Subject: Remote-controlled orchard sprayer

Hello,

We build orchard machinery and sell it through farm dealers. Growers want to keep people out of the spray, and tractors sink or slip between their rows. We need a radio-controlled tracked air-blast sprayer with a 28 hp diesel, about 300 a year.

It should carry 280 litres and spray 10 litres a minute at 25 bar to both sides and overhead, reaching leaves 4 m away. Spraying speed is 4 km/h. On level ground no more than 4 litres may stay in the machine's tankage when it runs dry, and the mixture must not settle while we spray.

The machine has to pass under low branches and fit our dealers' trailers: at most 3.2 m long, 1.3 m wide and 1.1 m high, and no more than 850 kg dry. With a full load, average ground pressure should stay under 40 kPa. It works in mud, rain and spray chemicals, over stones and pruning stubs, on slopes of up to 15 degrees in any direction.

If the radio signal or the electrical supply fails, the machine must stop and hold itself on that slope, fully loaded. No hand may reach the fan or its drive.

Dealers have hand tools, a hoist and a welding set. They must be able to mend a damaged track without ordering a whole new one, and to take the spraying equipment off as one unit for the bench.

We are a sheet-metal and welding shop. We can't take on steel moulds for large parts, and two people with an overhead hoist assemble each machine.

Please send us your proposal.

Kind regards,
Product manager

# The design

**Carrying 280 litres under the branches**

The liquid is the largest thing on board, so I place it first. One tank over the engine would stand on about 0.45 by 0.94 m and be 0.66 m deep; on an 860 mm bonnet that makes 1.5 m, against 1.1 m allowed. A tank behind the engine, 0.7 m wide and 0.6 m high, adds 0.67 m to a machine that already needs 2.88 m. Both lose. Two long tanks over the tracks use room that is otherwise empty. Each is 1,486 by 246 by 440 mm with a 7 mm wall: 1.472 × 0.232 × 0.426 m is 145 litres, less the rounded shoulder, so 140 litres fit.

Tanks of this size without a steel mould mean rotomoulded HDPE. The body is symmetrical end to end, so one mould makes both hands; only the return jet's hole is drilled in the end that lies to the rear. An outlet in the end wall would stop drawing 31 mm above the floor and leave over 10 litres a tank. A weighted foot in the middle of the floor draws down to 4 mm: 1.472 × 0.232 × 0.004 m is 1.4 litres a tank.

Between the tanks stands a bought horizontal single-cylinder diesel, 20.6 kW at 2,200 r/min. It is hopper-cooled, so no radiator can clog with leaves, but its water boils away and must be topped up. The hull is two rails of 5 mm S355, laser-cut and bent, with channels, outriggers and tray arms welded between and beside them. That suits the customer's shop. Bonnet (PC-ABS) and nose (ABS) are vacuum formed over raised tools, since doubly curved sheet steel would need large dies.

The fan equipment, about 75 kg, sits some 1.13 m behind the middle of the tracks' contact. Four cast-iron weights, about 80 kg together, hang 1.2 m ahead of it and balance it.

**Tracks that a dealer can mend**

A moulded rubber track is quieter, but a torn one is replaced whole. I take two strands of double-pitch roller chain, 38.1 mm, with a pressed steel shoe welded across every outer link. A dealer cuts off a bent shoe and welds on another. At 96 shoes a machine, 28,800 a year, a blanking and pressing tool is justified.

My first mass budget is 650 kg dry. The detailed pieces come to about 740 kg, still to be weighed, so I use 1,020 kg full. The shoes are 150 mm wide and the outer road wheels 1,100 mm apart: 10.0 kN / (2 × 0.15 × 1.10 m²) is 30 kPa. The tracks stand 660 mm apart. With one track braked and a sideways friction of 0.6, turning needs 0.6 × 10.0 kN × 1.1 m / 4 / 0.66 m = 2.5 kN on the other track, or 184 N m at its sprocket.

Grip limits the drive before the engine does. At a friction of 0.95 the two sprockets, of 73.6 mm pitch radius, can put down 700 N m, so I size each side for 350 N m, a pull of 4.76 kN. At 85 mm from its housing that bends the output shaft, 45 mm thick there, with 404 N m, 45 MPa.

Wheels on fixed stubs would let one stone lift the whole side. I pair them on three rocking bogies a side; 8 degrees lets each wheel rise or fall 15 mm. If one bogie still carries half the machine, 5.0 kN acts 105 mm out from the rail and bends its 40 by 3 mm square outrigger to 106 MPa. Bogies and wheels are sand-cast ductile iron, machined mainly at fits and running faces.

In reverse the taut upper run pulls the idler back with 4.76 kN × (1 + cos 26°) = 9.0 kN. The recoil spring therefore has 9.1 kN as fitted, and 14.0 kN after its 30 mm of travel. It needs 14 mm wire.

**Stopping without a signal**

Hydraulic motors would give stepless speed, but want clean oil and a cooler in this mud, and still need brakes. I use a bought crawler transaxle with a main clutch, two steering clutches and a brake for each track. Three V-belts drive it 150:240. After its gears the sprockets turn at 145 r/min; twelve pitches of 38.1 mm a turn give 4.0 km/h.

Four 12 V actuators of 400 N work the rods. On the two steering rods and the main clutch, springs push toward "stopped" and the actuators hold them back. Their release clutches let go when current or signal fails. Each spring still has 243 N with the brake on, and 200 N already gives 350 N m a track. A full machine on 15 degrees needs 10.0 kN × sin 15° × 0.0736 m = 191 N m of the 700.

The looms run in slotted guides inside the right rail, because the belts fill the left side.

**Air and mist at the tail**

A fan straight on the take-off, 468 mm up, would hang its 596 mm rim 170 mm above the ground. Belts raise the axis to 640 mm and step the speed up 180:125, to 2,200 r/min. The drum is 550 mm across. It draws from the tail, because engine and tanks block the front, and a cone turns the air out through a slot of about 88 mm. At 20 m/s through the impeller's 0.21 m² that is 4.2 m³/s. Ten nozzles, 22 degrees apart, stand in the slot and cover both sides and the top.

The impeller overhangs its rear bearing by 214 mm on a 30 mm shaft. With a stiffness of 1.4 kN/mm and 5 kg, it whirls near 5,000 r/min, well clear.

A three-plunger pump gives 24 litres a minute. Ten go to the nozzles, and a regulating valve sends 14 back through a jet in each tank, stirring 5% of the load every minute. Fan 5.8 kW, pump 1.5 kW and about 4 kW for climbing take 11.3 of the 20.6 kW, which leaves ample reserve.

All this stands on its own welded frame of 40 mm square tube, 3 mm thick in the two drawbars and 2 mm elsewhere. Four M12 bolts hold it to the rails, and shims line its shaft up with the take-off. To remove it, a dealer lifts the guards, frees the coupling, plugs and hoses, and draws it rearward. Link belts open by hand, so they are changed with the shafts in place.

**Order of assembly**

Hull first, welded and painted. Bogies and idlers follow, then transaxle and engine, by hoist from above, and the belts. The spray unit is built on the bench and slid in. Sprockets and tracks follow, then guards, battery, covers and ballast, and the tanks with their straps and hoses last. Two people suffice, as the hoist takes the engine's 174 kg.

**What holds and what doesn't**

- Size: met; 2.88 of 3.2 m long, 1.18 of 1.3 m over the strap ratchets, 0.99 of 1.1 m high.
- Dry mass: met on the estimate, about 740 of 850 kg, though well over my first budget.
- Ground pressure: met, 30 of 40 kPa on average.
- 280 litres, 28 hp, 4 km/h: met.
- 10 litres a minute at 25 bar: met by pump and nozzle ratings; ten nozzles give 1 litre each.
- Residue on the level: 2.8 litres if both tanks run out together; to be tested, since the left one has the longer suction hose. If it lags, the right hose needs a throttle.
- Mixing: to be tested with real mixtures.
- Reach of 4 m: to be tested. The fan may also draw in some of its own mist.
- Slopes: the power suffices; grip on wet grass is to be tested. Even with the centre of mass taken at 600 mm, the machine tips only beyond 25 degrees. The tanks are joined, so across a 15 degree slope the lower one can hold nearly 80 kg more. With less than that aboard, the upper one can let air into the pump; the suction tee must become a valve that draws from the lower.
- Stop and hold: met, 191 of 700 N m.
- Mud, rain, chemicals, stubs: not shown. The rails clear 145 mm; the open chains must be run in mud, and hoses and seals checked against the chemicals used.
- Guards: met at the fan by ISO 13857, as drawn: the 8 mm gaps lie 31 mm from the blades (20 needed), the 9.3 mm gaps 82 mm (80 needed). The rear guard needs spacers against being pushed in. Missed at its drive: fingers can still reach the spray clutch past the hoses, where shaft guard and console are open, and the coupling from below, through the deck's drain opening, and the flywheel and main belts from under the open hull. Shaft guard and console need closing plates, the drain opening a grid, the hull a floor.
- Track repair and removable spray unit: met; the tanks stay on the carrier, which the customer has yet to agree.

Two margins are thin, and one is missed. The recoil spring at its stop bears 1,010 MPa with the curvature counted, against about 1,040 for a shot-peened, preset spring; its maker must prove its fatigue life. Each idler bearing then takes 7 kN, over the 6.55 kN static rating of a 6204; it must become a 6304, with 7.8 kN. And the actuators hold 365 N of spring with 400 N; stiff rods or a low battery call for stronger ones.

design.py (build123d, millimetres) builds the pieces and their assembly, and ends with product, the parts list, where each made piece names the folder of its shop programs. Its other words: bodies: what moves as one, the first standing still; joins: how the copies of a body hold; joints: a tree, each at 0 in the pose drawn; stops: copies that meet at the end of a range; couples: gears, screws, belts and cables; rolls: how it runs on the floor; springs: their two ends; cables: drawn only; order: each copy with the way it comes from, and how far; show: about six seconds of the product at work; along: threaded on before the wire is fixed; carries: the load of its use; yearly: how many are made in a year; spec: the ratings, loads, sizes and flows of such a product; drives: what moves each axis; tools: tool points with their payload. Part 1 of 5:

FILE: design.py
"""Radio-controlled tracked orchard sprayer: 28 hp diesel crawler with two side tanks and an air-blast fan head."""

import functools
import math
from itertools import accumulate

from build123d import *

# x runs to the machine's left, y from the front of the trays to the tail, z up from the floor.

# ---- Hull
HULL_X, RAIL_T, RAIL_FOOT = 225, 5, 40
RAIL_Y, RAIL_Z, TONGUE_Y = (20, 1715), (145, 335), 1835
NOSE_DECK_Z, NOSE_DECK_T, NOSE_DECK_Y, BUMPER_Y = 300, 5, -100, -85
TUBE, TUBE_WALL, LIGHT_WALL = 40, 3, 2  # square tube of both frames; the light wall is the sprayer's
BEARER, BED_Z = (80, 40, 2 * (HULL_X - RAIL_T)), 215  # channel: width, height, length
ENGINE_BEARER_T, GEARBOX_BEARER_T = 4, 3  # the engine's take its shaking; the gearbox's bear 60 MPa at the peak track pull
FLOOR_Z = NOSE_DECK_Z + NOSE_DECK_T
OUTRIGGER_X, OUTRIGGER_Z, OUTRIGGER_AHEAD = 398, 180, 35
EAR_T, EAR_BOLTS = 4, (43, (173, 195))  # beside each outrigger: distance from its middle, heights
COVER_Z, COVER_BOLT_Z, PANEL_BOLTS, CONSOLE_BOLTS = 325, 382, (-400, -110, 110, 400), (1180, 1618)  # a driver passes between track and tray
CLINCH_HOLE = 8.7  # for a self-clinching nut M6
EDGE_BREAK = 0.3  # brushed onto the cut edges that a hand meets; small pieces are tumbled instead

# ---- Tracks: two strands of double-pitch roller chain (ISO 1275, 2060) with a shoe on every outer link
TRACK_X, STRAND_X = 330, 36
PITCH, LINKS, ROLLER_D, LINK_H, LINK_T, CHAIN_INSIDE = 38.1, 96, 11.9, 18, 2.4, 12.8
LINK_EYE, LINK_WAIST, CHAIN_PIN, OVER_PINS = 17.8, 12, 6, 26.9
SHOE_W, SHOE_L, SHOE_T, SHOE_H, RIB_W, RIB_TIP = 150, 68, 3, 9, 21, 12  # the ribs stand out beyond the plate
WHEEL_D, WHEEL_TREAD, IDLER_D, IDLER_TREAD = 144, 124, 208, 180  # the flanges guide the chains, and stay clear of the shoes
WHEEL_X, WHEEL_W, HUB_SUNK = 23, 52, 9.7  # inner face from the track's middle; width; hub face below the inner face
WHEEL_LIP = 9  # the bright face of the flange
WHEEL_CHAMFER = 0.5  # on the turned edges
TREAD_W = 29  # each flange clears the chain's pins by 2.5; the clips of the connecting links face inward
WHEEL_SPOKES, IDLER_SPOKES = (5, 18), (3, 30)  # count, width
WHEEL_PITCH, BOGIE_Y, PIVOT_Z, PIVOT_HALF, HANGER_T = 220, (425, 865, 1305), 138, 57, 8
WHEEL_Z = SHOE_H + LINK_H + WHEEL_TREAD / 2
WHEEL_Y = [y + way * WHEEL_PITCH / 2 for y in BOGIE_Y for way in (-1, 1)]
AXLE_D, BEARING_D, BEARING_W, BOSS_D, BOSS_HALF = 20, 47, 14, 66, 30  # ball bearing 6204
SEAT_D, LEAD_IN = BEARING_D - 0.02, 0.8  # N7
JOURNAL_D, STUB_D = AXLE_D + 0.01, AXLE_D - 0.03  # k5 under the bearings, f7 under the wheels
BOGIE_ROCK, BOGIE_SHOULDER, BOGIE_END, BOGIE_HALF, BOGIE_BELLY = 8, 45, 140.5, PIVOT_HALF - 2, 34
BUSH_D, BUSH_L, BUSH_FLANGE = 23, 20, (30, 1.5)  # flanged bush ISO 3547 for the 20 pivot pin
COLLAR_HALF = WHEEL_X + HUB_SUNK - BEARING_W
SPROCKET_Y, SPROCKET_Z, TEETH, OUTPUT_D, SPROCKET_HALF = 1530, 262, 12, 40, 45
HUB_WAIST = (60, 46)  # between the tooth rings: diameter, length
SPROCKET_R = PITCH / 2 / math.sin(math.pi / TEETH)
IDLER_Z, TOP_RUN_Z, TOP_RUN_Y, SKID_T = 260, 322, (340, 1350), 5
SKID_Z = TOP_RUN_Z - LINK_H / 2 - SKID_T - 0.5
RECOIL, STEM, STEM_L, STEM_ROOT, GUIDE_L = 30, 33.4, 330, 36, 205  # the idler can be set 60 further forward
ABUTMENT_Y, ABUTMENT_T, SPRING_SEAT, STAY_Y = 696, 20, 6, 200
SPRING_L, SPRING_FREE, SPRING_D, SPRING_WIRE, SPRING_COILS = 276, 331, 70, 14, 13.5  # 9.1 kN as fitted; 350 N m in reverse puts 9.0 kN on the idler
SPRING_Y = ABUTMENT_Y - SPRING_SEAT - SPRING_L

# ---- Ballast
WEIGHT_T, WEIGHTS, WEIGHT_BOLT = 42, 4, (-341, 357)
CARRIER_Y, CARRIER_Z, WEIGHT_STOP, STOP_RING = (-262, -242), (285, 445), (102, 420), (36, 3, 10)  # the ring: diameter, throw, thickness
HOOK_PLAY, ARM_X, ARM_T, ARM_BOLT = 4, 105, 10, (134, 254)

# ---- Trays and tanks
TRAY_X, TRAY_W, TRAY_L, TRAY_Z, TRAY_H, TRAY_T, TRAY_ARM_T = 420, 260, 1500, 422, 38, 2.5, 20
TANK_W, TANK_L, TANK_H, TANK_WALL, SHOULDER_R, TANK_R = 246, 1486, 440, 7, 90, 16
NECK_X, NECK_D, NECK_H, MOUTH_D, NECK_PITCH, OUTLET_Z, OUTLET_D = -20, 170, 40, 128, 6, 45, 27
NECK_R, THREAD_START, LID_LIFT = NECK_D / 2 - 2.3, 23, 3.7  # root of the thread; its lower end under the rim; the gasket, squeezed by 18%
TANK_Y, TANK_Z = TRAY_L / 2, TRAY_Z + TRAY_T
JET, TAIL_L, DIP_TAIL, FOOT_TAIL = (-62, 65), 45, 43, (56, 18)  # the jet's place in the rear wall; tips of the outer, inner and foot's tails
STRAP_Y, STRAP_W, STRAP_T = (330, 1170), 25, 1.5
STRAP_X = TANK_W / 2 + 0.1 + STRAP_T
HOOK_BAR, HOOK_T, RATCHET_Z, ANCHOR, SPOOL, SPOOL_D = 113, 5.2, 275, 55, (9, 116), 22  # heights from the tank's floor, and from the ratchet's foot

# ---- Bonnet and nose. Rows: height, front, half width, length of the rounded part, fullness
SKIN, NOSE_BACK, DASH_Y, NOSE_Z, FLANGE_T, NOSE_DRAFT = 3, 200, 1140, (480, 732), 8, 0.055
BONNET_Z, GLUE_LINE, SLEEVE_H = NOSE_Z[1] + FLANGE_T, 0.1, FLANGE_T + 1.5
HOSE_TIE, TIE_T = (-96, 482.7), 1.2
NOSE_ROWS = ((465, -78, 221, 258, 4), (535, -64, 221, 244, 3.8), (605, -38, 221, 218, 3.3), (675, 2, 221, 178, 2.8), (745, 60, 221, 120, 2.2))
BONNET_ROWS = ((725, 36, 224, 165, 2.5), (760, 78, 221, 200, 2.5), (795, 140, 214, 250, 2.5), (825, 222, 200, 290, 2.5),
               (846, 320, 176, 310, 2.4), (856, 420, 140, 300, 2.3), (860, 520, 95, 260, 2.2))
FILLER_X, FUEL_Y, FUEL_HOLE, HOPPER_Y, HOPPER_HOLE = -12, 440, 118, 760, (130, 165, 12)
LAMP = ((68, 529, 10), (72, 620, 170), (125, 692, 120), (196, 724, 22), (207, 620, 200), (200, 529, 30))  # x, z, corner radius
LAMP_RIM, UPPER_GRILLE_T, LOWER_GRILLE_T = 8, 1, 1.5
GRILLE_HOLE = ((46, 538, 8), (94, 711, 8), (-94, 711, 8), (-46, 538, 8))
PILLAR, LUG_X, LUG_Y = (192, 165), 243, (-350, 0, 350)
PANEL_Y, PANEL_T, COVER_T = (NOSE_BACK + DASH_Y) / 2, 1.2, 1.2
COVER_BOLTS = [*[(PANEL_Y + y, PANEL_T) for y in PANEL_BOLTS], *[(y, COVER_T) for y in CONSOLE_BOLTS]]  # place, and the sheet that it holds
PANEL_POSTS, POST_BOLT_Z, POST_T = (-440, 440), 690, 12
CONSOLE_BACK, CONSOLE_Z, DASH_T, GROMMET = 1645, 690, 2, (400, 660)
STALK, AERIAL = (150, 1225), (45, 1235)
GAUGE, KEY_SWITCH, STOP_BUTTON = (-10, 760), (-75, 755), (-140, 745)

# ---- Engine, transaxle and belts (B section); pulleys by their pitch diameter
CRANK, CLUTCH, SILENCER = (430, 410), (1385, 468), (40, 965)
ENGINE_FEET, GEARBOX_FEET = ((-165, 45), (280, 600)), ((-135, 135), (1330, 1662))
CHARGE_FUSE = (-135, 842, 145)  # its bolt, in the side of the cylinder
GROOVE_PITCH, MAIN_BELT_X = 19, 156  # a belt passes between the pulleys and the rail
CRANK_PULLEY, CLUTCH_PULLEY, PTO_RATIO = 150, 240, 10 / 9
JACK_PULLEY, FAN_PULLEY, PUMP_DRIVER, PUMP_PULLEY = 180, 125, 125, 160  # the fan turns at 2200 rpm, the pump at 1200
LAY_SHAFT, STEERING_SHAFT, GEAR_STAGES = (1385, 375), (1471, 341), (20 / 41, 20 / 41, 20 / 45)  # in the working gear
CASE_Y, CASE_TOP, TRUMPET_X, JUNCTION = (1295, 1625), 560, 245, (1385, 470)
ROD_X, ROD_Z, ROD_STROKE, CLEVIS_Y = (78, 26, -78, -26), 590, 30, 1510  # left steering, main clutch, right steering, reverse
ACTUATOR_Y, ACTUATOR_L, ACTUATOR_SCREWS = 1325, 110, ((-15, -10), (15, -10))
BRAKE_L, BRAKE_FREE, BRAKE_D, BRAKE_WIRE, BRAKE_COILS, BRAKE_SEAT = 60, 150, 36, 3.5, 11, 3  # 365 N with the rod drawn back, 243 N with the brake on
BRAKE_Y, SPRUNG_X = ACTUATOR_Y + ACTUATOR_L + BRAKE_SEAT, ROD_X[:3]
LEVER_X, LEVER_Y, LEVER_Z, LEVER_SWING = 33, 1580, 630, 15

# ---- Sprayer frame and fan head
HEAD_X, HEAD_Y, HEAD_Z, BASE_Y, DECK_T = 345, 2050, (325, 940), 1720, 4
DRAWBAR_Y, DRAWBAR_Z, HITCH_BOLTS, SHIM_T = (1615, 1970), HEAD_Z[0] - TUBE / 2, (1640, 1810), 3
SLEEVE_D, SLEEVE_WALL, SLEEVE_HOLE = 20, 3, 20.25  # keeps a bolt from crushing its tube
DECK_Z = HEAD_Z[0] + TUBE + DECK_T
POST_X, CAP_T = HEAD_X - TUBE / 2, 2
PLATE_X, PLATE_Z, PLATE_R, PLATE_T, PLATE_BOLT_Z = 370, (315, 988), 80, 1.5, 400
PLATE_BOLTS = ((POST_X, PLATE_BOLT_Z), (-POST_X, PLATE_BOLT_Z), (0, HEAD_Z[1] - TUBE / 2))
PLATE_Y = HEAD_Y + TUBE
FAN_Z, DRUM_Y, DRUM_D, DRUM_T, RIM_D, RIM_T, GUARD_BOLT_R = 640, (2180, 2360), 550, 1.5, 596, 8, 286
FAN_Y, FAN_HUB_D, FAN_HUB_L, BLADES, TIP_GAP = 2248, 180, 70, 9, 5
BLADE_ROWS = ((78, 80, 52, 11), (170, 102, 32, 8), (270, 120, 23, 5))  # radius, chord, pitch, thickness: 5 degrees of incidence at 20 m/s
RING_Y, RING_R, RING_D, RING_SWEEP, NOZZLES, NOZZLE_STEP, FEED_ANGLE = 2192, 292, 16, 236, 10, 22, 94
NOZZLE_ANGLES = [(k - (NOZZLES - 1) / 2) * NOZZLE_STEP for k in range(NOZZLES)]
STAY_ANGLES = (44, -44, 110, -110, 180)  # between the nozzles
CONE, CONE_T = ((25, 0), (80, 0, 20), (140, 70, 120), (235, 92, 60), (258, 92)), 1.5  # radius, depth, bend
PTO_Z, SHAFT_D, STAND_Y, STAND_T, FLANGE_BOLTS = 468, 30, (1888, 2012), 4, 117  # flange bearing UCFL206
JACKSHAFT_Y, FAN_SHAFT_Y = (1790, 2057), (1843, FAN_Y + FAN_HUB_L / 2 - 1)
PUMP, PUMP_BELT_Y, FAN_BELT_Y, PUMP_FEET = (210, 465), 1917, 1943, ((153, 267), (1785, 1865))
FAN_BELTS, TAKE_UP = 3, 11  # the pump's slots give its belt one link's length
JOCKEY, JOCKEY_D, JOCKEY_TRAVEL = (-106, 571), 80, 18  # on the back of the fan belts' slack run
COVER_SEAT, SHAFT_TUBE = (75, 24, 31), (80, 2)  # the turned seat on a bearing's housing: diameter, from, to; diameter and wall of the tube on it
PULLEY_HUB, SET_SCREW_L = 36, 16
GUARD_X, SHAFT_GUARD_Z, STAND_X, STAND_FLANGE, STAND_Z = 108, 535, 132, 50, FAN_Z + 50
KEY_L, FAN_KEY_L = 28, 56  # keys DIN 6885, 8 x 7
JACK_KEYS = [(y, KEY_L) for y in (1812, PUMP_BELT_Y, FAN_BELT_Y + GROOVE_PITCH)]
FAN_KEYS = [JACK_KEYS[-1], (FAN_Y, FAN_KEY_L)]
STRAINER, STRAINER_LUG, VALVE = (-TRAY_X, 1782, TANK_Z + OUTLET_Z), 52, (482, 1852, 470)  # the bowl hangs 125 behind the track
M14_UNION, G12_UNION, UNION_L = (14, 1.5, 9, 19), (21, 1.814, 15, 27), 32  # thread, pitch, neck, across flats; from the seat to the tail's tip

# ---- Electrics
BATTERY, BATTERY_Y, PAD_T, CLAMP_BOLT_X = (242, 175, 190), 108, 3, 146  # case L2 of EN 50342
CLAMP_H = BATTERY[2] + PAD_T - 0.5
BOX, BOX_Y, BOX_EARS = (190, 110, 55), 140, 106
BOX_Z = FLOOR_Z + CLAMP_H + 2
BOARD, BOARD_HOLES, BOARD_Y, BOARD_LIFT = (170, 70, 1.6), ((-76, -6, 76), (-6, 29)), 10, 9
GLAND_X, GLAND_Z = (-55, -15, 9, 33, 55, 77), 16  # rear loom, engine loom, stop loop, supply, right lamp, left lamp; each socket lies behind its gland
MINI_FIT, MEGA_FIT, SOCKET_PEGS = (4.2, 13.9), (5.7, 15.9), 7.3  # Molex sockets: pitch, first row behind the mouth; the pegs lie ahead of that row
SOCKETS = ((24, MINI_FIT), (10, MINI_FIT), (6, MINI_FIT), (4, MEGA_FIT), (2, MINI_FIT), (2, MINI_FIT))  # ways, series: only the lamps' plugs are alike, and so are their pins
LOOM_X, LOOM_Y, LOOM_Z, DECK_GUIDE = RAIL_T + 17 - HULL_X, (320, 620, 900, 1130), (321, 332, 343, 352, 358, 366), (-172, 70)

# Hexagon fasteners: across flats, head height, nut height, height of the nut with its nylon ring
HEXAGONS = {4: (7, 2.8, 3.2, 5), 6: (10, 4, 5.2, 7), 8: (13, 5.3, 6.8, 9.2), 10: (16, 6.4, 8.4, 11.4), 12: (18, 7.5, 10.8, 14.4),
            14: (21, 8.8, 12.8, 17), 16: (24, 10, 14.8, 19.6), 20: (30, 12.5, 18, 24)}
WASHERS = {6: (6.4, 12, 1.6), 8: (8.4, 16, 1.6), 12: (13, 24, 2.5), 14: (15, 28, 2.5), 16: (17, 30, 3), 20: (21, 37, 3)}

CUT, KEEP = Mode.SUBTRACT, Mode.INTERSECT
ORIGIN, LEFT, RIGHT, REAR, FRONT, UP, DOWN = (0, 0, 0), (1, 0, 0), (-1, 0, 0), (0, 1, 0), (0, -1, 0), (0, 0, 1), (0, 0, -1)
SIDES = (1, -1)


# ================================================================ Sketches and features


def polar(r, degrees):
    return r * math.cos(math.radians(degrees)), r * math.sin(math.radians(degrees))


def contour(points, closed=True):
    """A wire through corners (u, v) or (u, v, radius)."""
    spots, corners, edges = [Vector(*p[:2]) for p in points], [], []
    for k, p in enumerate(points):
        here = spots[k]
        if len(p) < 3 or not p[2]:
            corners.append((here, None, here))
            continue
        a, b = (spots[k - 1] - here).normalized(), (spots[(k + 1) % len(spots)] - here).normalized()
        half = math.acos(a.dot(b)) / 2
        corners.append((here + a * (p[2] / math.tan(half)), here + (a + b).normalized() * (p[2] / math.sin(half) - p[2]), here + b * (p[2] / math.tan(half))))
    for k, (start, middle, end) in enumerate(corners):
        if middle is not None:
            edges.append(Edge.make_three_point_arc(start, middle, end))
        onward = corners[(k + 1) % len(corners)][0]
        if (closed or k + 1 < len(corners)) and (onward - end).length > 1e-6:
            edges.append(Edge.make_line(end, onward))
    return Wire(edges)


def shifted(points, by, closed=True):
    """The same corners moved to the left of their way round, with concentric radii."""
    spots, out = [Vector(*p[:2]) for p in points], []
    for k, p in enumerate(points):
        a, b = (spots[k] - spots[k - 1]).normalized(), (spots[(k + 1) % len(spots)] - spots[k]).normalized()
        if not closed:
            a, b = (b if k == 0 else a), (a if k == len(points) - 1 else b)
        q = spots[k] + Vector(-a.Y - b.Y, a.X + b.X) * (by / (1 + a.dot(b)))
        out.append((q.X, q.Y, p[2] - math.copysign(1, a.cross(b).Z) * by if len(p) > 2 and p[2] else 0))
    return out


def folded(points, t, r=None):
    """The section of a bent sheet that lies to the left of the line through points; r is the inside radius, unless a corner has its own."""
    line = [points[0]]
    for a, b, c in zip(points, points[1:], points[2:]):
        to_left = (b[0] - a[0]) * (c[1] - b[1]) > (b[1] - a[1]) * (c[0] - b[0])
        line.append((*b[:2], (b[2] if len(b) > 2 else r) + t * to_left))
    line.append(points[-1])
    return line + shifted(line, t, closed=False)[::-1]


def rect(u0, u1, v0, v1, r=0):
    return [(u0, v0, r), (u1, v0, r), (u1, v1, r), (u0, v1, r)]


def centred(u, v, w, h, r=0):
    return rect(u - w / 2, u + w / 2, v - h / 2, v + h / 2, r)


def slot(u, v, w, h):
    return centred(u, v, w, h, min(w, h) / 2)


def symmetric(half):
    return [*half, *[(-p[0], *p[1:]) for p in half[::-1]]]


def sketch(points, axis="Z", at=0):
    """A face square to the axis; its corners are (y, z), (x, z) or (x, y)."""
    plane = {"X": Plane.YZ.offset(at), "Y": Plane.XZ.offset(-at), "Z": Plane.XY.offset(at)}[axis]
    return plane * Face(contour(points))


def prism(points, axis, start, end, mode=Mode.ADD):
    extrude(sketch(points, axis, min(start, end)), abs(end - start), dir={"X": LEFT, "Y": REAR, "Z": UP}[axis], mode=mode)


def windows(outlines, axis, start, end):
    extrude([sketch(points, axis, start) for points in outlines], end - start, dir={"X": LEFT, "Y": REAR, "Z": UP}[axis], mode=CUT)


def on_axis(axis, along, u, v):
    return {"X": (along, u, v), "Y": (u, along, v), "Z": (u, v, along)}[axis]


def cylinder(d, start, end):
    way = Vector(end) - Vector(start)
    return Solid.make_cylinder(d / 2, way.length, Plane(start, z_dir=way))


def boss(d, axis, start, end, *spots, mode=Mode.ADD):
    add([cylinder(d, on_axis(axis, start, *p), on_axis(axis, end, *p)) for p in spots or [(0, 0)]], mode=mode)


def holes(d, axis, start, end, *spots):
    boss(d, axis, start, end, *spots, mode=CUT)


def block(x0, x1, y0, y1, z0, z1, r=0, mode=Mode.ADD):
    box = Solid.make_box(x1 - x0, y1 - y0, z1 - z0, Plane((x0, y0, z0)))
    add(box.fillet(r, box.edges()) if r else box, mode=mode)


def turned(profile, at=ORIGIN, way=UP, mode=Mode.ADD):
    """Revolves corners (radius, height) about the line through at."""
    revolve(Plane(at, z_dir=way) * sketch(profile, "Y"), Axis(at, way), mode=mode)


def chamfered(d, start, end, way=1):
    """The corners of a shaft (way 1) or a bore (way -1) with a lead-in at each end."""
    r = d / 2
    return [(0, start), (r - way * LEAD_IN, start), (r, start + LEAD_IN), (r, end - LEAD_IN), (r - way * LEAD_IN, end), (0, end)]


def hexagon(flats, u=0, v=0):
    return [(u + x, v + y) for x, y in (polar(flats / math.sqrt(3), 60 * k) for k in range(6))]


def grid(us, vs):
    return [(u, v) for u in us for v in vs]


def plate(points, axis, start, end, *drilled):
    """A flat piece; drilled: (diameter, spot, spot, ...)."""
    with BuildPart() as piece:
        prism(points, axis, start, end)
        for d, *spots in drilled:
            holes(d, axis, start, end, *spots)
    return piece.part


def break_edges(piece, t):
    """Chamfers the outline and the openings on both faces of a sheet. Holes for fasteners keep their square edges."""
    normals = {}
    for face in piece.faces():
        for edge in face.edges():
            normals.setdefault(edge, []).append(face.normal_at(edge.position_at(0.5)))
    square = [edge for edge, pair in normals.items() if pair[0].dot(pair[-1]) < 0.5 and abs(edge.length - t) > 0.01]
    chamfer([edge for edge in square if not edge.is_closed or edge.radius > 10], min(EDGE_BREAK, t / 4))


def ring(bore, outside, length):
    with BuildPart() as piece:
        with BuildSketch():
            Circle(outside / 2)
            if bore:
                Circle(bore / 2, mode=CUT)
        extrude(amount=length)
    return piece.part


def round_piece(profile):
    with BuildPart() as piece:
        turned(profile)
    return piece.part


def square_tube(length, at=(), wall=TUBE_WALL, broken=False):
    """A length of frame tube along z, with cross holes along x; ends that a hand meets have their edges broken."""
    with BuildPart() as piece:
        with BuildSketch():
            RectangleRounded(TUBE, TUBE, wall)
            Rectangle(TUBE - 2 * wall, TUBE - 2 * wall, mode=CUT)
        extrude(amount=length)
        if broken:
            chamfer(piece.faces().filter_by(Axis.Z).edges(), EDGE_BREAK)
        if at:
            holes(SLEEVE_HOLE, "X", -TUBE, TUBE, *[(0, z) for z in at])
    return piece.part


def wire(d, route, bore=0):
    """Sweeps a round section, solid or hollow, along the route."""
    ends = [Plane(route.position_at(s), z_dir=route.tangent_at(s)) for s in (0, 1)]
    sizes = [d, bore] if bore else [d]
    walls = [face for size in sizes for face in Shell.sweep(Wire.make_circle(size / 2, ends[0]), route).faces()]
    caps = [Face(Wire.make_circle(d / 2, end), [Wire.make_circle(size / 2, end) for size in sizes[1:]]) for end in ends]
    add(Solid(Shell(walls + caps)).fix())


# ================================================================ The run of the track chain


def chain_line(idler_y):
    """The pitch line as points (y, z): from the top of the sprocket round the road wheels and the idler, and back over the skids."""
    wheel_r, idler_r = (WHEEL_TREAD + LINK_H) / 2, (IDLER_TREAD + LINK_H) / 2
    wheels = [(SPROCKET_Y, SPROCKET_Z, SPROCKET_R), (WHEEL_Y[-1], WHEEL_Z, wheel_r), (WHEEL_Y[0], WHEEL_Z, wheel_r), (idler_y, IDLER_Z, idler_r)]
    leaves = [math.degrees(math.atan2(b[1] - a[1], b[0] - a[0]) + math.acos((a[2] - b[2]) / math.dist(a[:2], b[:2]))) for a, b in zip(wheels, wheels[1:])]
    line = []
    for (y, z, r), on, off in zip(wheels, [90, *leaves], [*leaves, 90]):
        line += [(y + u, z + v) for u, v in (polar(r, on - (on - off) % 360 * k / 90) for k in range(91))]
    return [*line, (idler_y + 2 * RECOIL, IDLER_Z + idler_r), *[(y, TOP_RUN_Z) for y in TOP_RUN_Y], (SPROCKET_Y - PITCH, line[0][1]), line[0], (SPROCKET_Y + 200, line[0][1])]


def chain_pins(idler_y):
    """The pins, a pitch apart along the pitch line."""
    line = [complex(*p) for p in chain_line(idler_y)]
    pins = line[:1]
    for a, b in zip(line, line[1:]):
        while abs(b - pins[-1]) >= PITCH and len(pins) <= LINKS:
            way = (b - a) / abs(b - a)
            last = (pins[-1] - a) / way
            pins.append(a + way * (last.real + math.sqrt(PITCH**2 - last.imag**2)))
    return [(p.real, p.imag) for p in pins]


def tensioned_idler(y=-80):
    """The idler goes back until the chain closes."""
    for _ in range(8):
        y -= (chain_pins(y)[-1][0] - SPROCKET_Y) / 2
    return y


IDLER_Y = tensioned_idler()
PINS = chain_pins(IDLER_Y)
LINK_PLACES = [((a[0] + b[0]) / 2, (a[1] + b[1]) / 2, math.degrees(math.atan2(b[1] - a[1], b[0] - a[0]))) for a, b in zip(PINS, PINS[1:])]


# ================================================================ Hull: one MAG weldment

OUTRIGGER_Y = [y - OUTRIGGER_AHEAD for y in BOGIE_Y]
EAR_Y = [y + way * EAR_BOLTS[0] for y in OUTRIGGER_Y for way in (-1, 1)]
EAR_HOLES = grid(EAR_Y, EAR_BOLTS[1])


def rail(side, broken):
    with BuildPart() as piece:
        prism(folded([(HULL_X - RAIL_FOOT, RAIL_Z[0]), (HULL_X, RAIL_Z[0]), (HULL_X, COVER_BOLT_Z + 14)], RAIL_T, 8), "Y", RAIL_Y[0], TONGUE_Y)
        ears = [0, *[y for y, _ in COVER_BOLTS], TONGUE_Y]
        windows([rect(a + 15, b - 15, RAIL_Z[1], 420, 5) for a, b in zip(ears, ears[1:])], "X", 0, HULL_X)
        windows([rect(RAIL_Y[1], TONGUE_Y + 20, HEAD_Z[0] - 1, 420, 4),  # the tongue carries the sprayer
                 [(RAIL_Y[1], 0), (TONGUE_Y, 0), (TONGUE_Y, DRAWBAR_Z - 25), (RAIL_Y[1], BED_Z)]], "X", 0, HULL_X)
        windows([rect(0, NOSE_BACK, NOSE_DECK_Z, 400), slot(SPROCKET_Y, SPROCKET_Z + 55, 90, 200)], "X", 0, HULL_X)
        holes(CLINCH_HOLE, "X", 0, HULL_X, *[(y, COVER_BOLT_Z) for y, _ in COVER_BOLTS])
        holes(13.5, "X", 0, HULL_X, *[(y, DRAWBAR_Z) for y in HITCH_BOLTS])
        holes(9, "X", 0, HULL_X, *EAR_HOLES)
        if broken:
            break_edges(piece, RAIL_T)
        if side < 0:
            mirror(piece.part, Plane.YZ, mode=Mode.REPLACE)
    return piece.part


def make_left_rail(broken=True):
    return rail(1, broken)


def make_right_rail(broken=True):
    return rail(-1, broken)


def bearer(wall, hole, spots):
    """A channel across the hull, which lies with its back up"""
    w, h, length = BEARER
    with BuildPart() as piece:
        prism(rect(-w / 2, w / 2, 0, h), "X", -length / 2, length / 2)
        prism(rect(wall - w / 2, w / 2 - wall, wall, h), "X", -length / 2, length / 2, CUT)
        holes(hole, "Z", 0, wall, *[(x, 0) for x in spots])
    return piece.part


def make_engine_bearer():
    return bearer(ENGINE_BEARER_T, 15.5, ENGINE_FEET[0])


def make_gearbox_bearer():
    return bearer(GEARBOX_BEARER_T, 15.5, GEARBOX_FEET[0])


def make_bumper(broken=True):
    with BuildPart() as piece:
        prism(folded([(-HULL_X, RAIL_Y[0]), (-HULL_X, BUMPER_Y), (HULL_X, BUMPER_Y), (HULL_X, RAIL_Y[0])], RAIL_T, 60), "Z", RAIL_Z[0] + 24, NOSE_DECK_Z)
        holes(13.5, "Y", BUMPER_Y, BUMPER_Y + RAIL_T, *symmetric([ARM_BOLT]))
        if broken:
            break_edges(piece, RAIL_T)
    return piece.part


def make_nose_deck(broken=True):
    with BuildPart() as piece:
        prism(symmetric([(HULL_X + 10, NOSE_DECK_Y, 70), (HULL_X + 10, NOSE_BACK)]), "Z", 0, NOSE_DECK_T)
        windows([centred(0, BATTERY_Y, 180, 115, 20)], "Z", 0, NOSE_DECK_T)  # drains the battery's seat
        holes(CLINCH_HOLE, "Z", 0, NOSE_DECK_T, *symmetric([(CLAMP_BOLT_X, BOX_Y)]))
        if broken:
            break_edges(piece, NOSE_DECK_T)
    return piece.part


def make_nose_pillar():
    height = NOSE_Z[0] - FLANGE_T - FLOOR_Z
    with BuildPart() as piece:
        boss(20, "Z", 0, height)
        holes(6, "Z", height - 13, height)
        holes(5, "Z", height - 18, height)
    return piece.part


def make_ballast_arm():
    return plate([(CARRIER_Y[1], 305), (-165, 305, 10), (-105, 190, 5), (BUMPER_Y, 190), (BUMPER_Y, NOSE_DECK_Z), (NOSE_DECK_Y, NOSE_DECK_Z),
                  (NOSE_DECK_Y, 330, 10), (-175, 400, 10), (CARRIER_Y[1], 400)], "X", -ARM_T / 2, ARM_T / 2)


def make_arm_foot():
    return plate(centred(0, 0, 2 * (ARM_BOLT[0] - ARM_X) - ARM_T, 64, 3), "Z", 0, EAR_T, (13.5, (0, 0)))


def make_ballast_carrier():
    with BuildPart() as piece:
        prism(rect(-120, 120, *CARRIER_Z, 6), "Y", *CARRIER_Y)
        windows([rect(-75, 75, CARRIER_Z[0] + 32, CARRIER_Z[1] - 40, 15)], "Y", *CARRIER_Y)
        holes(12, "Y", *CARRIER_Y, *symmetric([WEIGHT_STOP]))
    return piece.part


def make_outrigger():
    return square_tube(OUTRIGGER_X - HULL_X)


def make_outrigger_cap():
    return plate(centred(0, 0, TUBE - 2, TUBE - 2, 2), "Z", 0, CAP_T)


def make_outrigger_ear():
    reach, (low, high) = EAR_BOLTS[0] - TUBE / 2, EAR_BOLTS[1]
    return plate(rect(-reach, reach, low - 10, high + 10, 3), "X", 0, EAR_T, (9, (0, low), (0, high)))


def make_post_gusset():
    return plate([(0, 0), (33, 0), (33, 4), (4, 52), (0, 52)], "X", -EAR_T / 2, EAR_T / 2)


def make_panel_post():
    """Stands on a rail, and keeps side panel and bonnet from swaying"""
    inside, foot, top = HULL_X - RAIL_T, RAIL_Z[1] - 45, POST_BOLT_Z + 15
    with BuildPart() as piece:
        prism([(inside, foot), (inside, RAIL_Z[1]), (HULL_X, RAIL_Z[1]), (HULL_X, top), (HULL_X - 9, top), (HULL_X - 15, RAIL_Z[1]), (HULL_X - 15, foot)], "Y", -POST_T / 2, POST_T / 2)
        holes(6, "X", 0, HULL_X, (0, POST_BOLT_Z))
    return piece.part


def make_hull_tube():
    """Ties the middle outriggers together between the rails"""
    return square_tube(BEARER[2])


def make_guide_stay():
    """Props the idler's guide from the rail"""
    return square_tube(TRACK_X - TUBE / 2 - HULL_X)


def make_track_beam():
    return square_tube(BOGIE_Y[1] - BOGIE_Y[0] - TUBE)


def make_beam_tail():
    return square_tube(BOGIE_SHOULDER + OUTRIGGER_AHEAD - 5)


def loom_slot(wider=0):
    return rect(-8 - wider, 8 + wider, LOOM_Z[0] - 7 - wider, LOOM_Z[-1] + 10 + wider, 8 + wider)


def make_loom_guide():
    """The looms run in its slot, past the battery and inside the right rail"""
    with BuildPart() as piece:
        prism(rect(-17, 12.5, FLOOR_Z, LOOM_Z[-1] + 17, 3), "Y", 0, 3)
        windows([loom_slot()], "Y", 0, 3)
    return piece.part


def make_loom_grommet():
    with BuildPart() as piece:
        prism(loom_slot(3), "Y", -1.5, 4.5)
        add(make_loom_guide(), mode=CUT)
        windows([loom_slot(-1.5)], "Y", -2, 5)
    return piece.part


def make_skid_post():
    return square_tube(SKID_Z - OUTRIGGER_Z - TUBE / 2)


def make_track_skid():
    with BuildPart() as piece:
        prism(folded([(-75, -14), (-35, 0), (35, 0), (75, -14)], SKID_T, 6), "X", -50, 70)
    return piece.part


def make_tray_arm(broken=True):
    """Stands on an outrigger and reaches over the top run of the track."""
    low = OUTRIGGER_Z + TUBE / 2
    with BuildPart() as piece:
        prism([(HULL_X, low), (250, low), (250, 388, 25), (540, 412, 4), (540, TRAY_Z), (228, TRAY_Z, 40), (228, COVER_Z - 2, 10), (HULL_X, COVER_Z - 14)], "Y", -TRAY_ARM_T / 2, TRAY_ARM_T / 2)
        if broken:
            break_edges(piece, TRAY_ARM_T)
    return piece.part


def make_outrigger_web():
    return plate(rect(250, OUTRIGGER_X - TUBE, OUTRIGGER_Z + TUBE / 2, SKID_Z - 12), "Y", -2, 2)


def make_bogie_hanger():
    back, under = TUBE / 2 - OUTRIGGER_AHEAD, OUTRIGGER_Z - TUBE / 2 - PIVOT_Z
    return plate([(-38, under), (0, -48, 20), (28, 15, 10), (28, under + TUBE, 10), (back, under + TUBE), (back, under)], "X", -HANGER_T / 2, HANGER_T / 2, (20.25, (0, 0)))


def make_idler_guide():
    return square_tube(GUIDE_L)


def make_guide_foot():
    front, top, seat = BOGIE_Y[0] - OUTRIGGER_AHEAD - TUBE / 2, IDLER_Z - TUBE / 2, OUTRIGGER_Z + TUBE / 2
    return plate([(front - 150, top), (front - 150, top - 12), (front, seat - 37), (front, seat), (front + 34, seat), (front, top)], "X", -6, 6)


def make_spring_abutment():
    low = OUTRIGGER_Z + TUBE / 2 - IDLER_Z
    return plate(symmetric([(TUBE / 2, low), (TUBE / 2, low - 36), (34, low - 36), (34, 32, 12)]), "Y", 0, ABUTMENT_T, (22, (0, 0)))


def make_tank_tray(broken=True):
    w, l, bend = TRAY_W / 2, TRAY_L / 2, 2 * TRAY_T + 1
    with BuildPart() as piece:
        prism(folded([(-w, TRAY_H), (-w, 0), (w, 0), (w, TRAY_H)], TRAY_T, TRAY_T), "Y", bend - l, l - bend)
        prism(folded([(-l, TRAY_H), (-l, 0), (l, 0), (l, TRAY_H)], TRAY_T, TRAY_T), "X", bend - w, w - bend)
        for way in SIDES:  # the flanges run on to close the corners
            prism(rect(-l + 3, l - 3, bend, TRAY_H), "X", way * w, way * (w - TRAY_T))
            prism(rect(-w + 3, w - 3, bend, TRAY_H), "Y", way * l, way * (l - TRAY_T))
        windows([rect(-30, 30, 20, 60, 4)], "Y", -l, l)  # notches for the tank outlets
        windows([rect(-85, 85, a, b, 20) for a, b in ((-705, -545), (-495, -385), (-335, -105), (-55, 55), (105, 335), (385, 495), (545, 705))], "Z", 0, TRAY_T)
        if broken:
            break_edges(piece, TRAY_T)
    return piece.part


def make_lashing_eye():
    return plate([(-15, -28, 3), (15, -28, 3), (15, 15, 15), (-15, 15, 15)], "X", 0, 5, (18, (0, 0)))


# ================================================================ Running gear


def make_track_chain():
    """The links lift over the end wheels and follow the idler's recoil."""
    inside = CHAIN_INSIDE / 2
    treads = [sketch(slot(IDLER_Y + RECOIL / 2, IDLER_Z, IDLER_TREAD + RECOIL, IDLER_TREAD)), *[sketch(slot(y, WHEEL_Z, WHEEL_TREAD, WHEEL_TREAD)) for y in WHEEL_Y[::5]]]
    with BuildSketch() as waisted:  # the inner plates leave the shoes' edges room to bend back
        Rectangle(PITCH, LINK_WAIST)
        with GridLocations(PITCH, 0, 2, 1):
            Circle(LINK_EYE / 2)
    parts = [cylinder(ROLLER_D, (*pin, -inside), (*pin, inside)) for pin in PINS[:-1]]
    parts += [cylinder(CHAIN_PIN, (*pin, way * (inside + 2 * LINK_T)), (*pin, way * OVER_PINS / 2)) for pin in PINS[:-1] for way in SIDES]
    for k, (y, z, angle) in enumerate(LINK_PLACES):
        outline, out = (waisted.face(), inside) if k % 2 else (sketch(slot(0, 0, PITCH + LINK_H, LINK_H)), inside + LINK_T)  # the outer links carry the shoes
        link = (Pos(y, z) * Rot(0, 0, angle) * outline).cut(*treads).face()
        parts += [Solid.extrude(Pos(0, 0, way * out) * link, (0, 0, way * LINK_T)) for way in SIDES]
    return parts[0].fuse(*parts[1:], glue=True)


RIB_RISE = SHOE_H - SHOE_T
RIB = symmetric([(-RIB_W / 2, 0, 4), (RIB_RISE - RIB_W / 2, RIB_RISE, 8)])
SHOE_LINE = [(-SHOE_L / 2, 0), *[(y + way * PITCH / 2, z, r) for way in (-1, 1) for y, z, r in RIB], (SHOE_L / 2, 0)]  # the face toward the chains
SHOE_END = [(SHOE_W / 2 - RIB_TIP, SHOE_L / 2), *[(SHOE_W / 2 - back, (PITCH + way * RIB_W) / 2) for back, way in ((RIB_TIP, 1), (0, 1), (0, -1), (RIB_TIP, -1))]]
SHOE_PLAN = symmetric([*SHOE_END, *[(x, -y) for x, y in SHOE_END[::-1]]])


def make_track_shoe():
    with BuildPart() as piece:
        prism(folded(SHOE_LINE, SHOE_T), "X", -SHOE_W / 2, SHOE_W / 2)
        prism(SHOE_PLAN, "Z", 0, SHOE_H, KEEP)
    return piece.part


def wheel(outside, tread, spokes, spoke_w, stock=0):
    """A flanged, spoked wheel about z, parted at its flange; with stock, the raw casting."""
    mid, flange_r, tread_r, half = TREAD_W, outside / 2, tread / 2, spoke_w / 2
    lean, lip_r = 0.8 * bool(stock), flange_r - WHEEL_LIP
    with BuildPart() as piece:
        turned([(tread_r - 5, 0, 1), (tread_r + stock, 0), (tread_r + stock + lean, mid - stock, stock), (flange_r + stock + lean, mid - stock), (flange_r + stock, WHEEL_W + stock - 1.5),
                (flange_r + stock - 1.5, WHEEL_W + stock), (lip_r, WHEEL_W + stock), (lip_r - 1, mid + 6, 4), (tread_r - 5.5, mid + 5, 2), (tread_r - 6, mid - 2.5)])
        if not stock:
            rims = piece.edges().filter_by(GeomType.CIRCLE)
            chamfer([rims.sort_by_distance((r, 0, z))[0] for r, z in ((tread_r, 0), (flange_r, mid), (lip_r, WHEEL_W))], WHEEL_CHAMFER)
        turned([(0, HUB_SUNK - stock), (14 - stock, HUB_SUNK - stock), (18, HUB_SUNK + 4), (19, mid - 2.5), (17, WHEEL_W - WHEEL_CHAMFER),
                (17 - WHEEL_CHAMFER - stock, WHEEL_W + stock), (0, WHEEL_W + stock)])
        spoke = Solid.extrude(sketch(symmetric([(half - 1, mid - 8, 2), (half, mid - 2.5), (half - 1.5, mid + 3, 2)]), "X", 8), (tread_r - 12, 0, 0))
        add([Rot(0, 0, 20 + 360 * k / spokes) * spoke for k in range(spokes)])
        if not stock:
            holes(AXLE_D, "Z", 0, WHEEL_W)
    return piece.part


def make_road_wheel(stock=0):
    return wheel(WHEEL_D, WHEEL_TREAD, *WHEEL_SPOKES, stock)


def make_idler_wheel(stock=0):
    return wheel(IDLER_D, IDLER_TREAD, *IDLER_SPOKES, stock)


JOURNAL_END, AXLE_SEAT, AXLE_END = COLLAR_HALF + BEARING_W - 0.5, WHEEL_X + WHEEL_W - 1, WHEEL_X + WHEEL_W + 25
AXLE_HALF = [(12.5, COLLAR_HALF), (JOURNAL_D / 2, COLLAR_HALF), (JOURNAL_D / 2, JOURNAL_END), (STUB_D / 2, JOURNAL_END), (STUB_D / 2, AXLE_SEAT - 1),
             (AXLE_D / 2 - 1, AXLE_SEAT), (8, AXLE_SEAT), (8, AXLE_END - 1.5), (6.5, AXLE_END), (0, AXLE_END)]


def make_wheel_axle():
    return round_piece([*AXLE_HALF, *[(r, -z) for r, z in AXLE_HALF[::-1]]])


def make_wheel_bearing_outer():
    r = BEARING_D / 2
    return round_piece([(14.6, 0.3), (20, 0.3), (20, 0), (r, 0), (r, 11.55), (26.3, 11.55), (26.3, 12.65), (r, 12.65), (r, BEARING_W), (20, BEARING_W), (20, 13.7), (14.6, 13.7)])


def make_wheel_bearing_inner():
    return ring(AXLE_D, 29, BEARING_W)


def bearing_boss(at, stock):
    """A drafted boss for two bearings; with stock, as cast."""
    half, r, core = BOSS_HALF + stock, BOSS_D / 2, BEARING_D / 2 - 3
    turned([(0, -half), (r - 1, -half), (r, 0), (r - 1, half), (0, half)], at)
    if stock:
        turned([(0, -half), (core, -half), (core - 1.2, 0), (core, half), (0, half)], at, mode=CUT)
    else:
        turned(chamfered(SEAT_D, -half, half, -1), at, mode=CUT)


def make_bogie(stock=0):
    reach, drop, half = WHEEL_PITCH / 2, WHEEL_Z - PIVOT_Z, BOGIE_HALF + stock
    cos, sin = polar(1, BOGIE_ROCK)
    shoulder = BOGIE_SHOULDER, (OUTRIGGER_Z - TUBE / 2 - PIVOT_Z - BOGIE_SHOULDER * sin) / cos  # it stops against the frame
    with BuildPart() as piece:
        extrude(sketch(symmetric([(30, -BOGIE_BELLY), (reach, drop - 22), (reach, drop + 26), shoulder])), 7, both=True, taper=3)
        turned([(0, -half), (18.5, -half), (20, 0), (18.5, half), (0, half)])
        for way in SIDES:
            bearing_boss((way * reach, drop, 0), stock)
        if not stock:
            turned(chamfered(BUSH_D, -half, half, -1), mode=CUT)
            holes(5, "Y", -BOGIE_BELLY, 0)  # grease enters between the bushes
            holes(6, "Y", -BOGIE_BELLY, 10 - BOGIE_BELLY)
            block(-BOGIE_END, BOGIE_END, -100, 100, -half, half, mode=KEEP)
    return piece.part


def make_pivot_bush():
    """Its flange takes the side thrust of a turn"""
    r, (flange, t) = BUSH_D / 2 + 0.02, BUSH_FLANGE
    return round_piece([(10, -BUSH_L), (r - 0.5, -BUSH_L), (r, 1 - BUSH_L), (r, 0), (flange / 2, 0), (flange / 2, t), (10.5, t), (10, t - 0.5)])


def make_pivot_seal():
    """Stretched round the bush's flange, and squeezed between bogie and hanger"""
    return ring(BUSH_FLANGE[0] - 1, 37, 2.6)


def make_grease_nipple():
    """Its head points along +x"""
    with BuildPart() as piece:
        boss(6, "Z", -7, 1)
        prism(hexagon(9), "Z", 1, 14)
        turned([(0, 0), (2.4, 0), (2.4, 9), (3.25, 10.5), (2.2, 13), (0, 13)], (0, 0, 10), LEFT)
    return piece.part


PIN_GRIP, PIN_FLATS = 2 * (PIVOT_HALF + HANGER_T), 30  # the nut seats on the pin's shoulder, and leaves the bogie free
PIVOT_PIN = [(0, -6), (16, -6), (17, -5), (17, 0), (9.96, 0), (9.96, PIN_GRIP - 1), (9.4, PIN_GRIP), (6, PIN_GRIP), (6, PIN_GRIP + 18), (5, PIN_GRIP + 19), (0, PIN_GRIP + 19)]


def make_pivot_pin():
    with BuildPart() as piece:
        turned(PIVOT_PIN)
        prism(centred(0, 0, 40, PIN_FLATS), "Z", -10, PIN_GRIP + 30, KEEP)
    return piece.part


def make_pin_keeper():
    """Lies against a flat of the pin's head, so that the bogie turns on the pin and the nut can be tightened"""
    return plate(rect(0, 6, -12, 12, 1), "Z", 0, 5)


def make_idler_carrier(stock=0):
    """The stem is milled on four sides; its cast corners clear the radii inside the guide."""
    half, cast, flat = STEM / 2, STEM / 2 + 2, STEM / 2 - 5
    with BuildPart() as piece:
        prism(symmetric([(flat, -cast), (cast, -flat), (cast + 0.4, 0), (cast, flat), (flat, cast)]), "X", 0, STEM_L + 2)
        extrude(sketch(rect(-STEM, STEM_L + 2, -STEM, STEM)), STEM, both=True, taper=1.5, mode=KEEP)
        extrude(sketch(rect(0, STEM_ROOT + 2, -cast - 1, cast + 1)), 22, both=True, taper=1.5)
        bearing_boss(ORIGIN, stock)
        if not stock:
            for way in SIDES:
                windows([rect(STEM_ROOT, STEM_L + 2, way * half, way * STEM)], "Y", -STEM, STEM)
                windows([rect(STEM_ROOT - 10, STEM_L + 20, way * half, way * (half + 20), 10)], "Z", -STEM, STEM)
            block(STEM_L, STEM_L + 2, -STEM, STEM, -STEM, STEM, mode=CUT)
            holes(20, "X", STEM_L - 38, STEM_L)
            holes(17.5, "X", STEM_L - 46, STEM_L)
    return piece.part


def spring_seat(bore, outside, t, spigot, length):
    return [(bore / 2, -t), (outside / 2, -t), (outside / 2, 0), (spigot / 2, 0), (spigot / 2, length - 2), (spigot / 2 - 2, length), (bore / 2, length)]


SPRING_GUIDE = spring_seat(21, SPRING_D - 6, SPRING_SEAT, SPRING_D - 2 * SPRING_WIRE - 1, 16)


def make_spring_guide():
    return round_piece(SPRING_GUIDE)


def make_recoil_spring():
    """Sized for the peak track pull, and drawn as the room that its coils take as fitted"""
    return ring(SPRING_D - 2 * SPRING_WIRE, SPRING_D, SPRING_L)


HUB_END = [(OUTPUT_D / 2, SPROCKET_HALF), (35 - LEAD_IN, SPROCKET_HALF), (35, SPROCKET_HALF - LEAD_IN), (35, STRAND_X - 5), (39, STRAND_X - 5),
           (39, HUB_WAIST[1] / 2), (HUB_WAIST[0] / 2, HUB_WAIST[1] / 2)]
SPROCKET_HUB = [*[(r, -z) for r, z in HUB_END], *HUB_END[::-1]]


def make_sprocket_hub():
    with BuildPart() as piece:
        turned(SPROCKET_HUB)
        prism(rect(0, OUTPUT_D / 2 + 3.3, -6, 6), "Z", -SPROCKET_HALF, SPROCKET_HALF, CUT)  # keyway DIN 6885, 12 x 8
    return piece.part


def make_sprocket_ring():
    seat, flank = ROLLER_D / 2 + 0.15, 30
    root = SPROCKET_R - seat / math.sin(math.radians(flank))
    u, v = polar(30, flank)
    with BuildPart() as piece:
        with BuildSketch():
            Circle(SPROCKET_R + 5)
            Circle(35.15, mode=CUT)
            with PolarLocations(0, TEETH):
                add(sketch([(root, 0, seat), (root + u, -v), (root + u, v)]), mode=CUT)
        extrude(amount=5, both=True)
    return piece.part


def key(w, h, length):
    """A round-ended key; its length lies along z, and it stands on x = 0."""
    return plate(slot(0, 0, w, length), "X", 0, h)


def make_sprocket_key():
    return key(12, 8, 70)


def make_sprocket_washer():
    return ring(21, 60, 4)


def make_ballast_weight(drilled=True):
    """A suitcase weight about its bolt hole: the hook hangs on the carrier and the toe goes under it.
    It bears with its hook and the foot of its throat; the faces opposite have the play of a sand casting."""
    half, top, toe = WEIGHT_T / 2, CARRIER_Z[1] - WEIGHT_BOLT[1], CARRIER_Z[0] - WEIGHT_BOLT[1] - HOOK_PLAY
    front, back = CARRIER_Y[0] - WEIGHT_BOLT[0] - 0.5, CARRIER_Y[1] - WEIGHT_BOLT[0] + 0.3
    outline = [(49, 177, 20), (-147, 139, 40), (-177, -47, 90), (-99, -121, 70), (126, -147, 40), (168, -129, 20), (168, -63, 10), (119, -59, 8), (back + 6, toe, 6), (front + 8, toe),
               (front, toe - 4, 2), (front, toe + 30), (front - HOOK_PLAY, top - 40), (front - HOOK_PLAY, top + 4, 2), (front + 7, top), (back - 7, top), (back, top + 4, 2), (back, 63, 4), (133, 63, 8), (133, 108, 30), (101, 155, 40)]
    grip = Pos(-27, 111) * Rot(0, 0, 11)
    with BuildPart() as piece:
        extrude(sketch(outline), half, taper=4)
        extrude(Pos(0, 0, half) * grip * sketch(centred(0, 0, 150, 56, 14)), -9, taper=35, mode=CUT)
        extrude(grip * sketch(centred(0, 2, 118, 24, 10)), half, taper=-4, mode=CUT)
        add(grip * Solid.extrude(sketch([(34, half), (60, half), (60, half - 8)], "X", -150), (300, 0, 0)), mode=CUT)  # the handle thins toward the top
        mirror(about=Plane.XY)
        extrude(sketch([(58, 84, 30), (-144, 46, 30), (-156, -40, 60), (-90, -103, 50), (58, -120, 30)], "Z", -half), half - 0.5, taper=8, mode=CUT)  # the back is hollowed
        turned([(0, -half), (22, -half), (25, 0), (0, 0)])
        turned([(20, half), (22, half - 3), (28, half - 3), (31, half)], mode=CUT)  # a hollow round the bolt's seat, and a flute along the throat
        extrude(sketch(centred(front - 17, 0, 12, 140, 5), "Z", half), -3, taper=35, mode=CUT)
        if drilled:
            holes(22, "Z", -half, half)
    return piece.part


def make_ballast_stop_ring():
    """An eccentric, which is turned against the stack of castings before its bolt is tightened"""
    d, throw, t = STOP_RING
    with BuildPart() as piece:
        boss(d, "Z", 0, t, (0, throw))
        holes(12.5, "Z", 0, t)
    return piece.part


# ================================================================ Tanks


@functools.cache
def tank_body(inset=0):
    """The closed tank as moulded, or with an inset the room in it; the shoulder lies toward +x."""
    w, r = TANK_W / 2 - inset, TANK_R - inset
    with BuildPart() as piece:
        prism([(-w, inset, r), (w, inset, r), (w, TANK_H - inset, SHOULDER_R - inset), (-w, TANK_H - inset, r)], "Y", inset - TANK_L / 2, TANK_L / 2 - inset)
        ends = piece.faces().sort_by(Axis.Y)
        fillet(ends[0].edges() + ends[-1].edges(), r - 2)
        turned([(0, TANK_H - 30), (NECK_R - inset, TANK_H - 30), (NECK_R - inset, TANK_H + NECK_H - inset, max(8.5 - inset, 4)), (0, TANK_H + NECK_H - inset)], (NECK_X, 0, 0))
        fillet(piece.edges(Select.NEW), inset + 3)
    return piece.part


def thread_turn(root, way, z):
    """One turn of the neck's thread, standing out from its root (way 1) or in from it (way -1)"""
    section = [(root - 0.5 * way, z - 2.1), (root + 2 * way, z - 1), (root + 2 * way, z + 1), (root - 0.5 * way, z + 2.1)]
    return Solid.sweep(sketch(section, "Y"), Edge.make_helix(NECK_PITCH, NECK_PITCH * 0.95, root, (0, 0, z)), is_frenet=True)


def threaded_tank_body():
    return tank_body().fuse(*[Pos(NECK_X, 0) * Rot(0, 0, 9) * thread_turn(NECK_R, 1, TANK_H + NECK_H - THREAD_START + k * NECK_PITCH) for k in range(2)])


def tank(rear):
    """Both tanks come from one mould; the jet's hole is drilled in the end that lies to the rear."""
    with BuildPart() as piece:
        add(threaded_tank_body())
        add(tank_body(TANK_WALL), mode=CUT)
        holes(MOUTH_D, "Z", TANK_H, TANK_H + NECK_H, (NECK_X, 0))
        holes(OUTLET_D, "Y", -TANK_L, TANK_L, (0, OUTLET_Z))
        holes(OUTLET_D, "Y", 0, rear * TANK_L, JET)
    return piece.part

def make_left_tank():
    return tank(1)


def make_right_tank():
    return tank(-1)


VENT = (0, 35, 0)


def make_tank_lid():
    r = NECK_D / 2
    with BuildPart() as piece:
        turned([(r, -30), (r + 9, -30), (r + 9, -27), (r + 6, -26), (r + 6, -14), (r + 8, -13), (r + 8, -11), (r + 6, -10), (r + 6, 2), (r - 3, 13), (54, 13), (50, -8), (0, -8),
                (0, -11), (54, -11), (56, 0), (r, 0)])
        rib = Solid.extrude(sketch([(r + 3, -30), (r + 12, -30), (r + 12, 2), (r + 1, 13), (r - 5, 13), (r + 3, 2)], "Y", -4), (0, 8, 0))
        add([Rot(0, 0, 45 * k) * rib for k in range(8)])
        add(Rot(0, 0, 9) * thread_turn(r, -1, NECK_PITCH / 2 - THREAD_START - LID_LIFT))
        turned([(6.5, -11), (9, -11), (9, -34), (0, -34), (0, -32), (6.5, -32)], VENT)  # the float's cage
        holes(5, "X", -10, 10, (VENT[1], -17))
        holes(3, "Z", -12, 0, VENT[:2])
    return piece.part


def make_vent_float():
    """Air passes it both ways; liquid that rises in the lower tank on a slope lifts it against the vent"""
    with BuildPart() as piece:
        Sphere(6)
    return piece.part


def make_lid_seal():
    """Bears on the neck itself, outside the basket's flange."""
    return ring(MOUTH_D + 10, NECK_D - 2, 4.5)


def make_filling_basket():
    r = MOUTH_D / 2
    with BuildPart() as piece:
        turned([(0, -150), (r - 12, -150), (r - 0.2, 0), (r + 4, 0), (r + 4, 2), (r - 2.2, 2), (r - 14, -148), (0, -148)])
        windows([slot(x, 0, 4, 60) for x in range(-36, 37, 12)], "Z", -151, -147)
    return piece.part


def bulkhead(*inner_end):
    """A G3/4 hose tail that is drawn through the wall on a cord; a spanner holds its hexagon while the back nut is tightened."""
    inside = -TANK_WALL - 1.6  # the gasket is squeezed by 20%
    with BuildPart() as piece:
        prism(hexagon(20), "Z", 14, 22)
        holes(16, "Z", 14, 22)
        turned([*inner_end, (9.5, inside - 4), (22, inside - 4), (22, inside), (13.2, inside), (13.2, 14), (9.5, 14), (9.5, TAIL_L - 1), (8.5, TAIL_L), (7, TAIL_L)])
    return piece.part


def make_tank_outlet():
    return bulkhead((7, -TANK_WALL - 6))


def make_suction_outlet():
    return bulkhead((7, -DIP_TAIL), (8.5, -DIP_TAIL), (9.5, 1 - DIP_TAIL))


def make_agitator_jet():
    """7 L/min leave it at 6 m/s along the tank's floor"""
    return bulkhead((7, -20), (2.5, -32), (2.5, -36), (5, -36), (9.5, -22))


def make_pickup_foot():
    """Lies in the middle of the floor, which stays covered up and down a slope, and draws to 4 above it"""
    tip, height = FOOT_TAIL
    with BuildPart() as piece:
        turned([(0, 0), (30, 0), (30, 30, 4), (0, 30)])
        boss(19, "Y", 0, tip, (0, height))
        holes(52, "Z", 0, 27)
        holes(14, "Y", 0, tip, (0, height))
        for axis in "XY":
            windows([rect(-14, 14, 0, 4)], axis, -30, 30)
    return piece.part


def make_outlet_seal():
    return ring(26.5, 44, 2)


def make_outlet_nut():
    return plate(hexagon(38), "Z", 0, 10, (26.4, (0, 0)))


def make_strap_webbing():
    """Looped through the inner hook, laid over the tank and wound on the ratchet's spool."""
    w, top, r = TANK_W / 2 + 0.1, TANK_H + 0.1, SPOOL_D / 2
    spool = Vector(STRAP_X, RATCHET_Z) + Vector(SPOOL)
    wound = [spool + Vector(polar(r * math.sqrt(2), 20 - 90 * k)) for k in range(3)]
    leave, end = wound[0].X - (top - wound[0].Y) / math.tan(math.radians(25)), wound[2] + Vector(polar(r + 2, 65))
    back, low = -STRAP_X - HOOK_T - STRAP_T, HOOK_BAR - STRAP_T
    line = [(back, HOOK_BAR + 45), (back, low, 1), (-w, low, 1), (-w, top, TANK_R), (leave, top, SHOULDER_R), *[(p.X, p.Y, r) for p in wound], (end.X, end.Y)]
    return plate(folded(line, STRAP_T), "Y", -STRAP_W / 2, STRAP_W / 2)
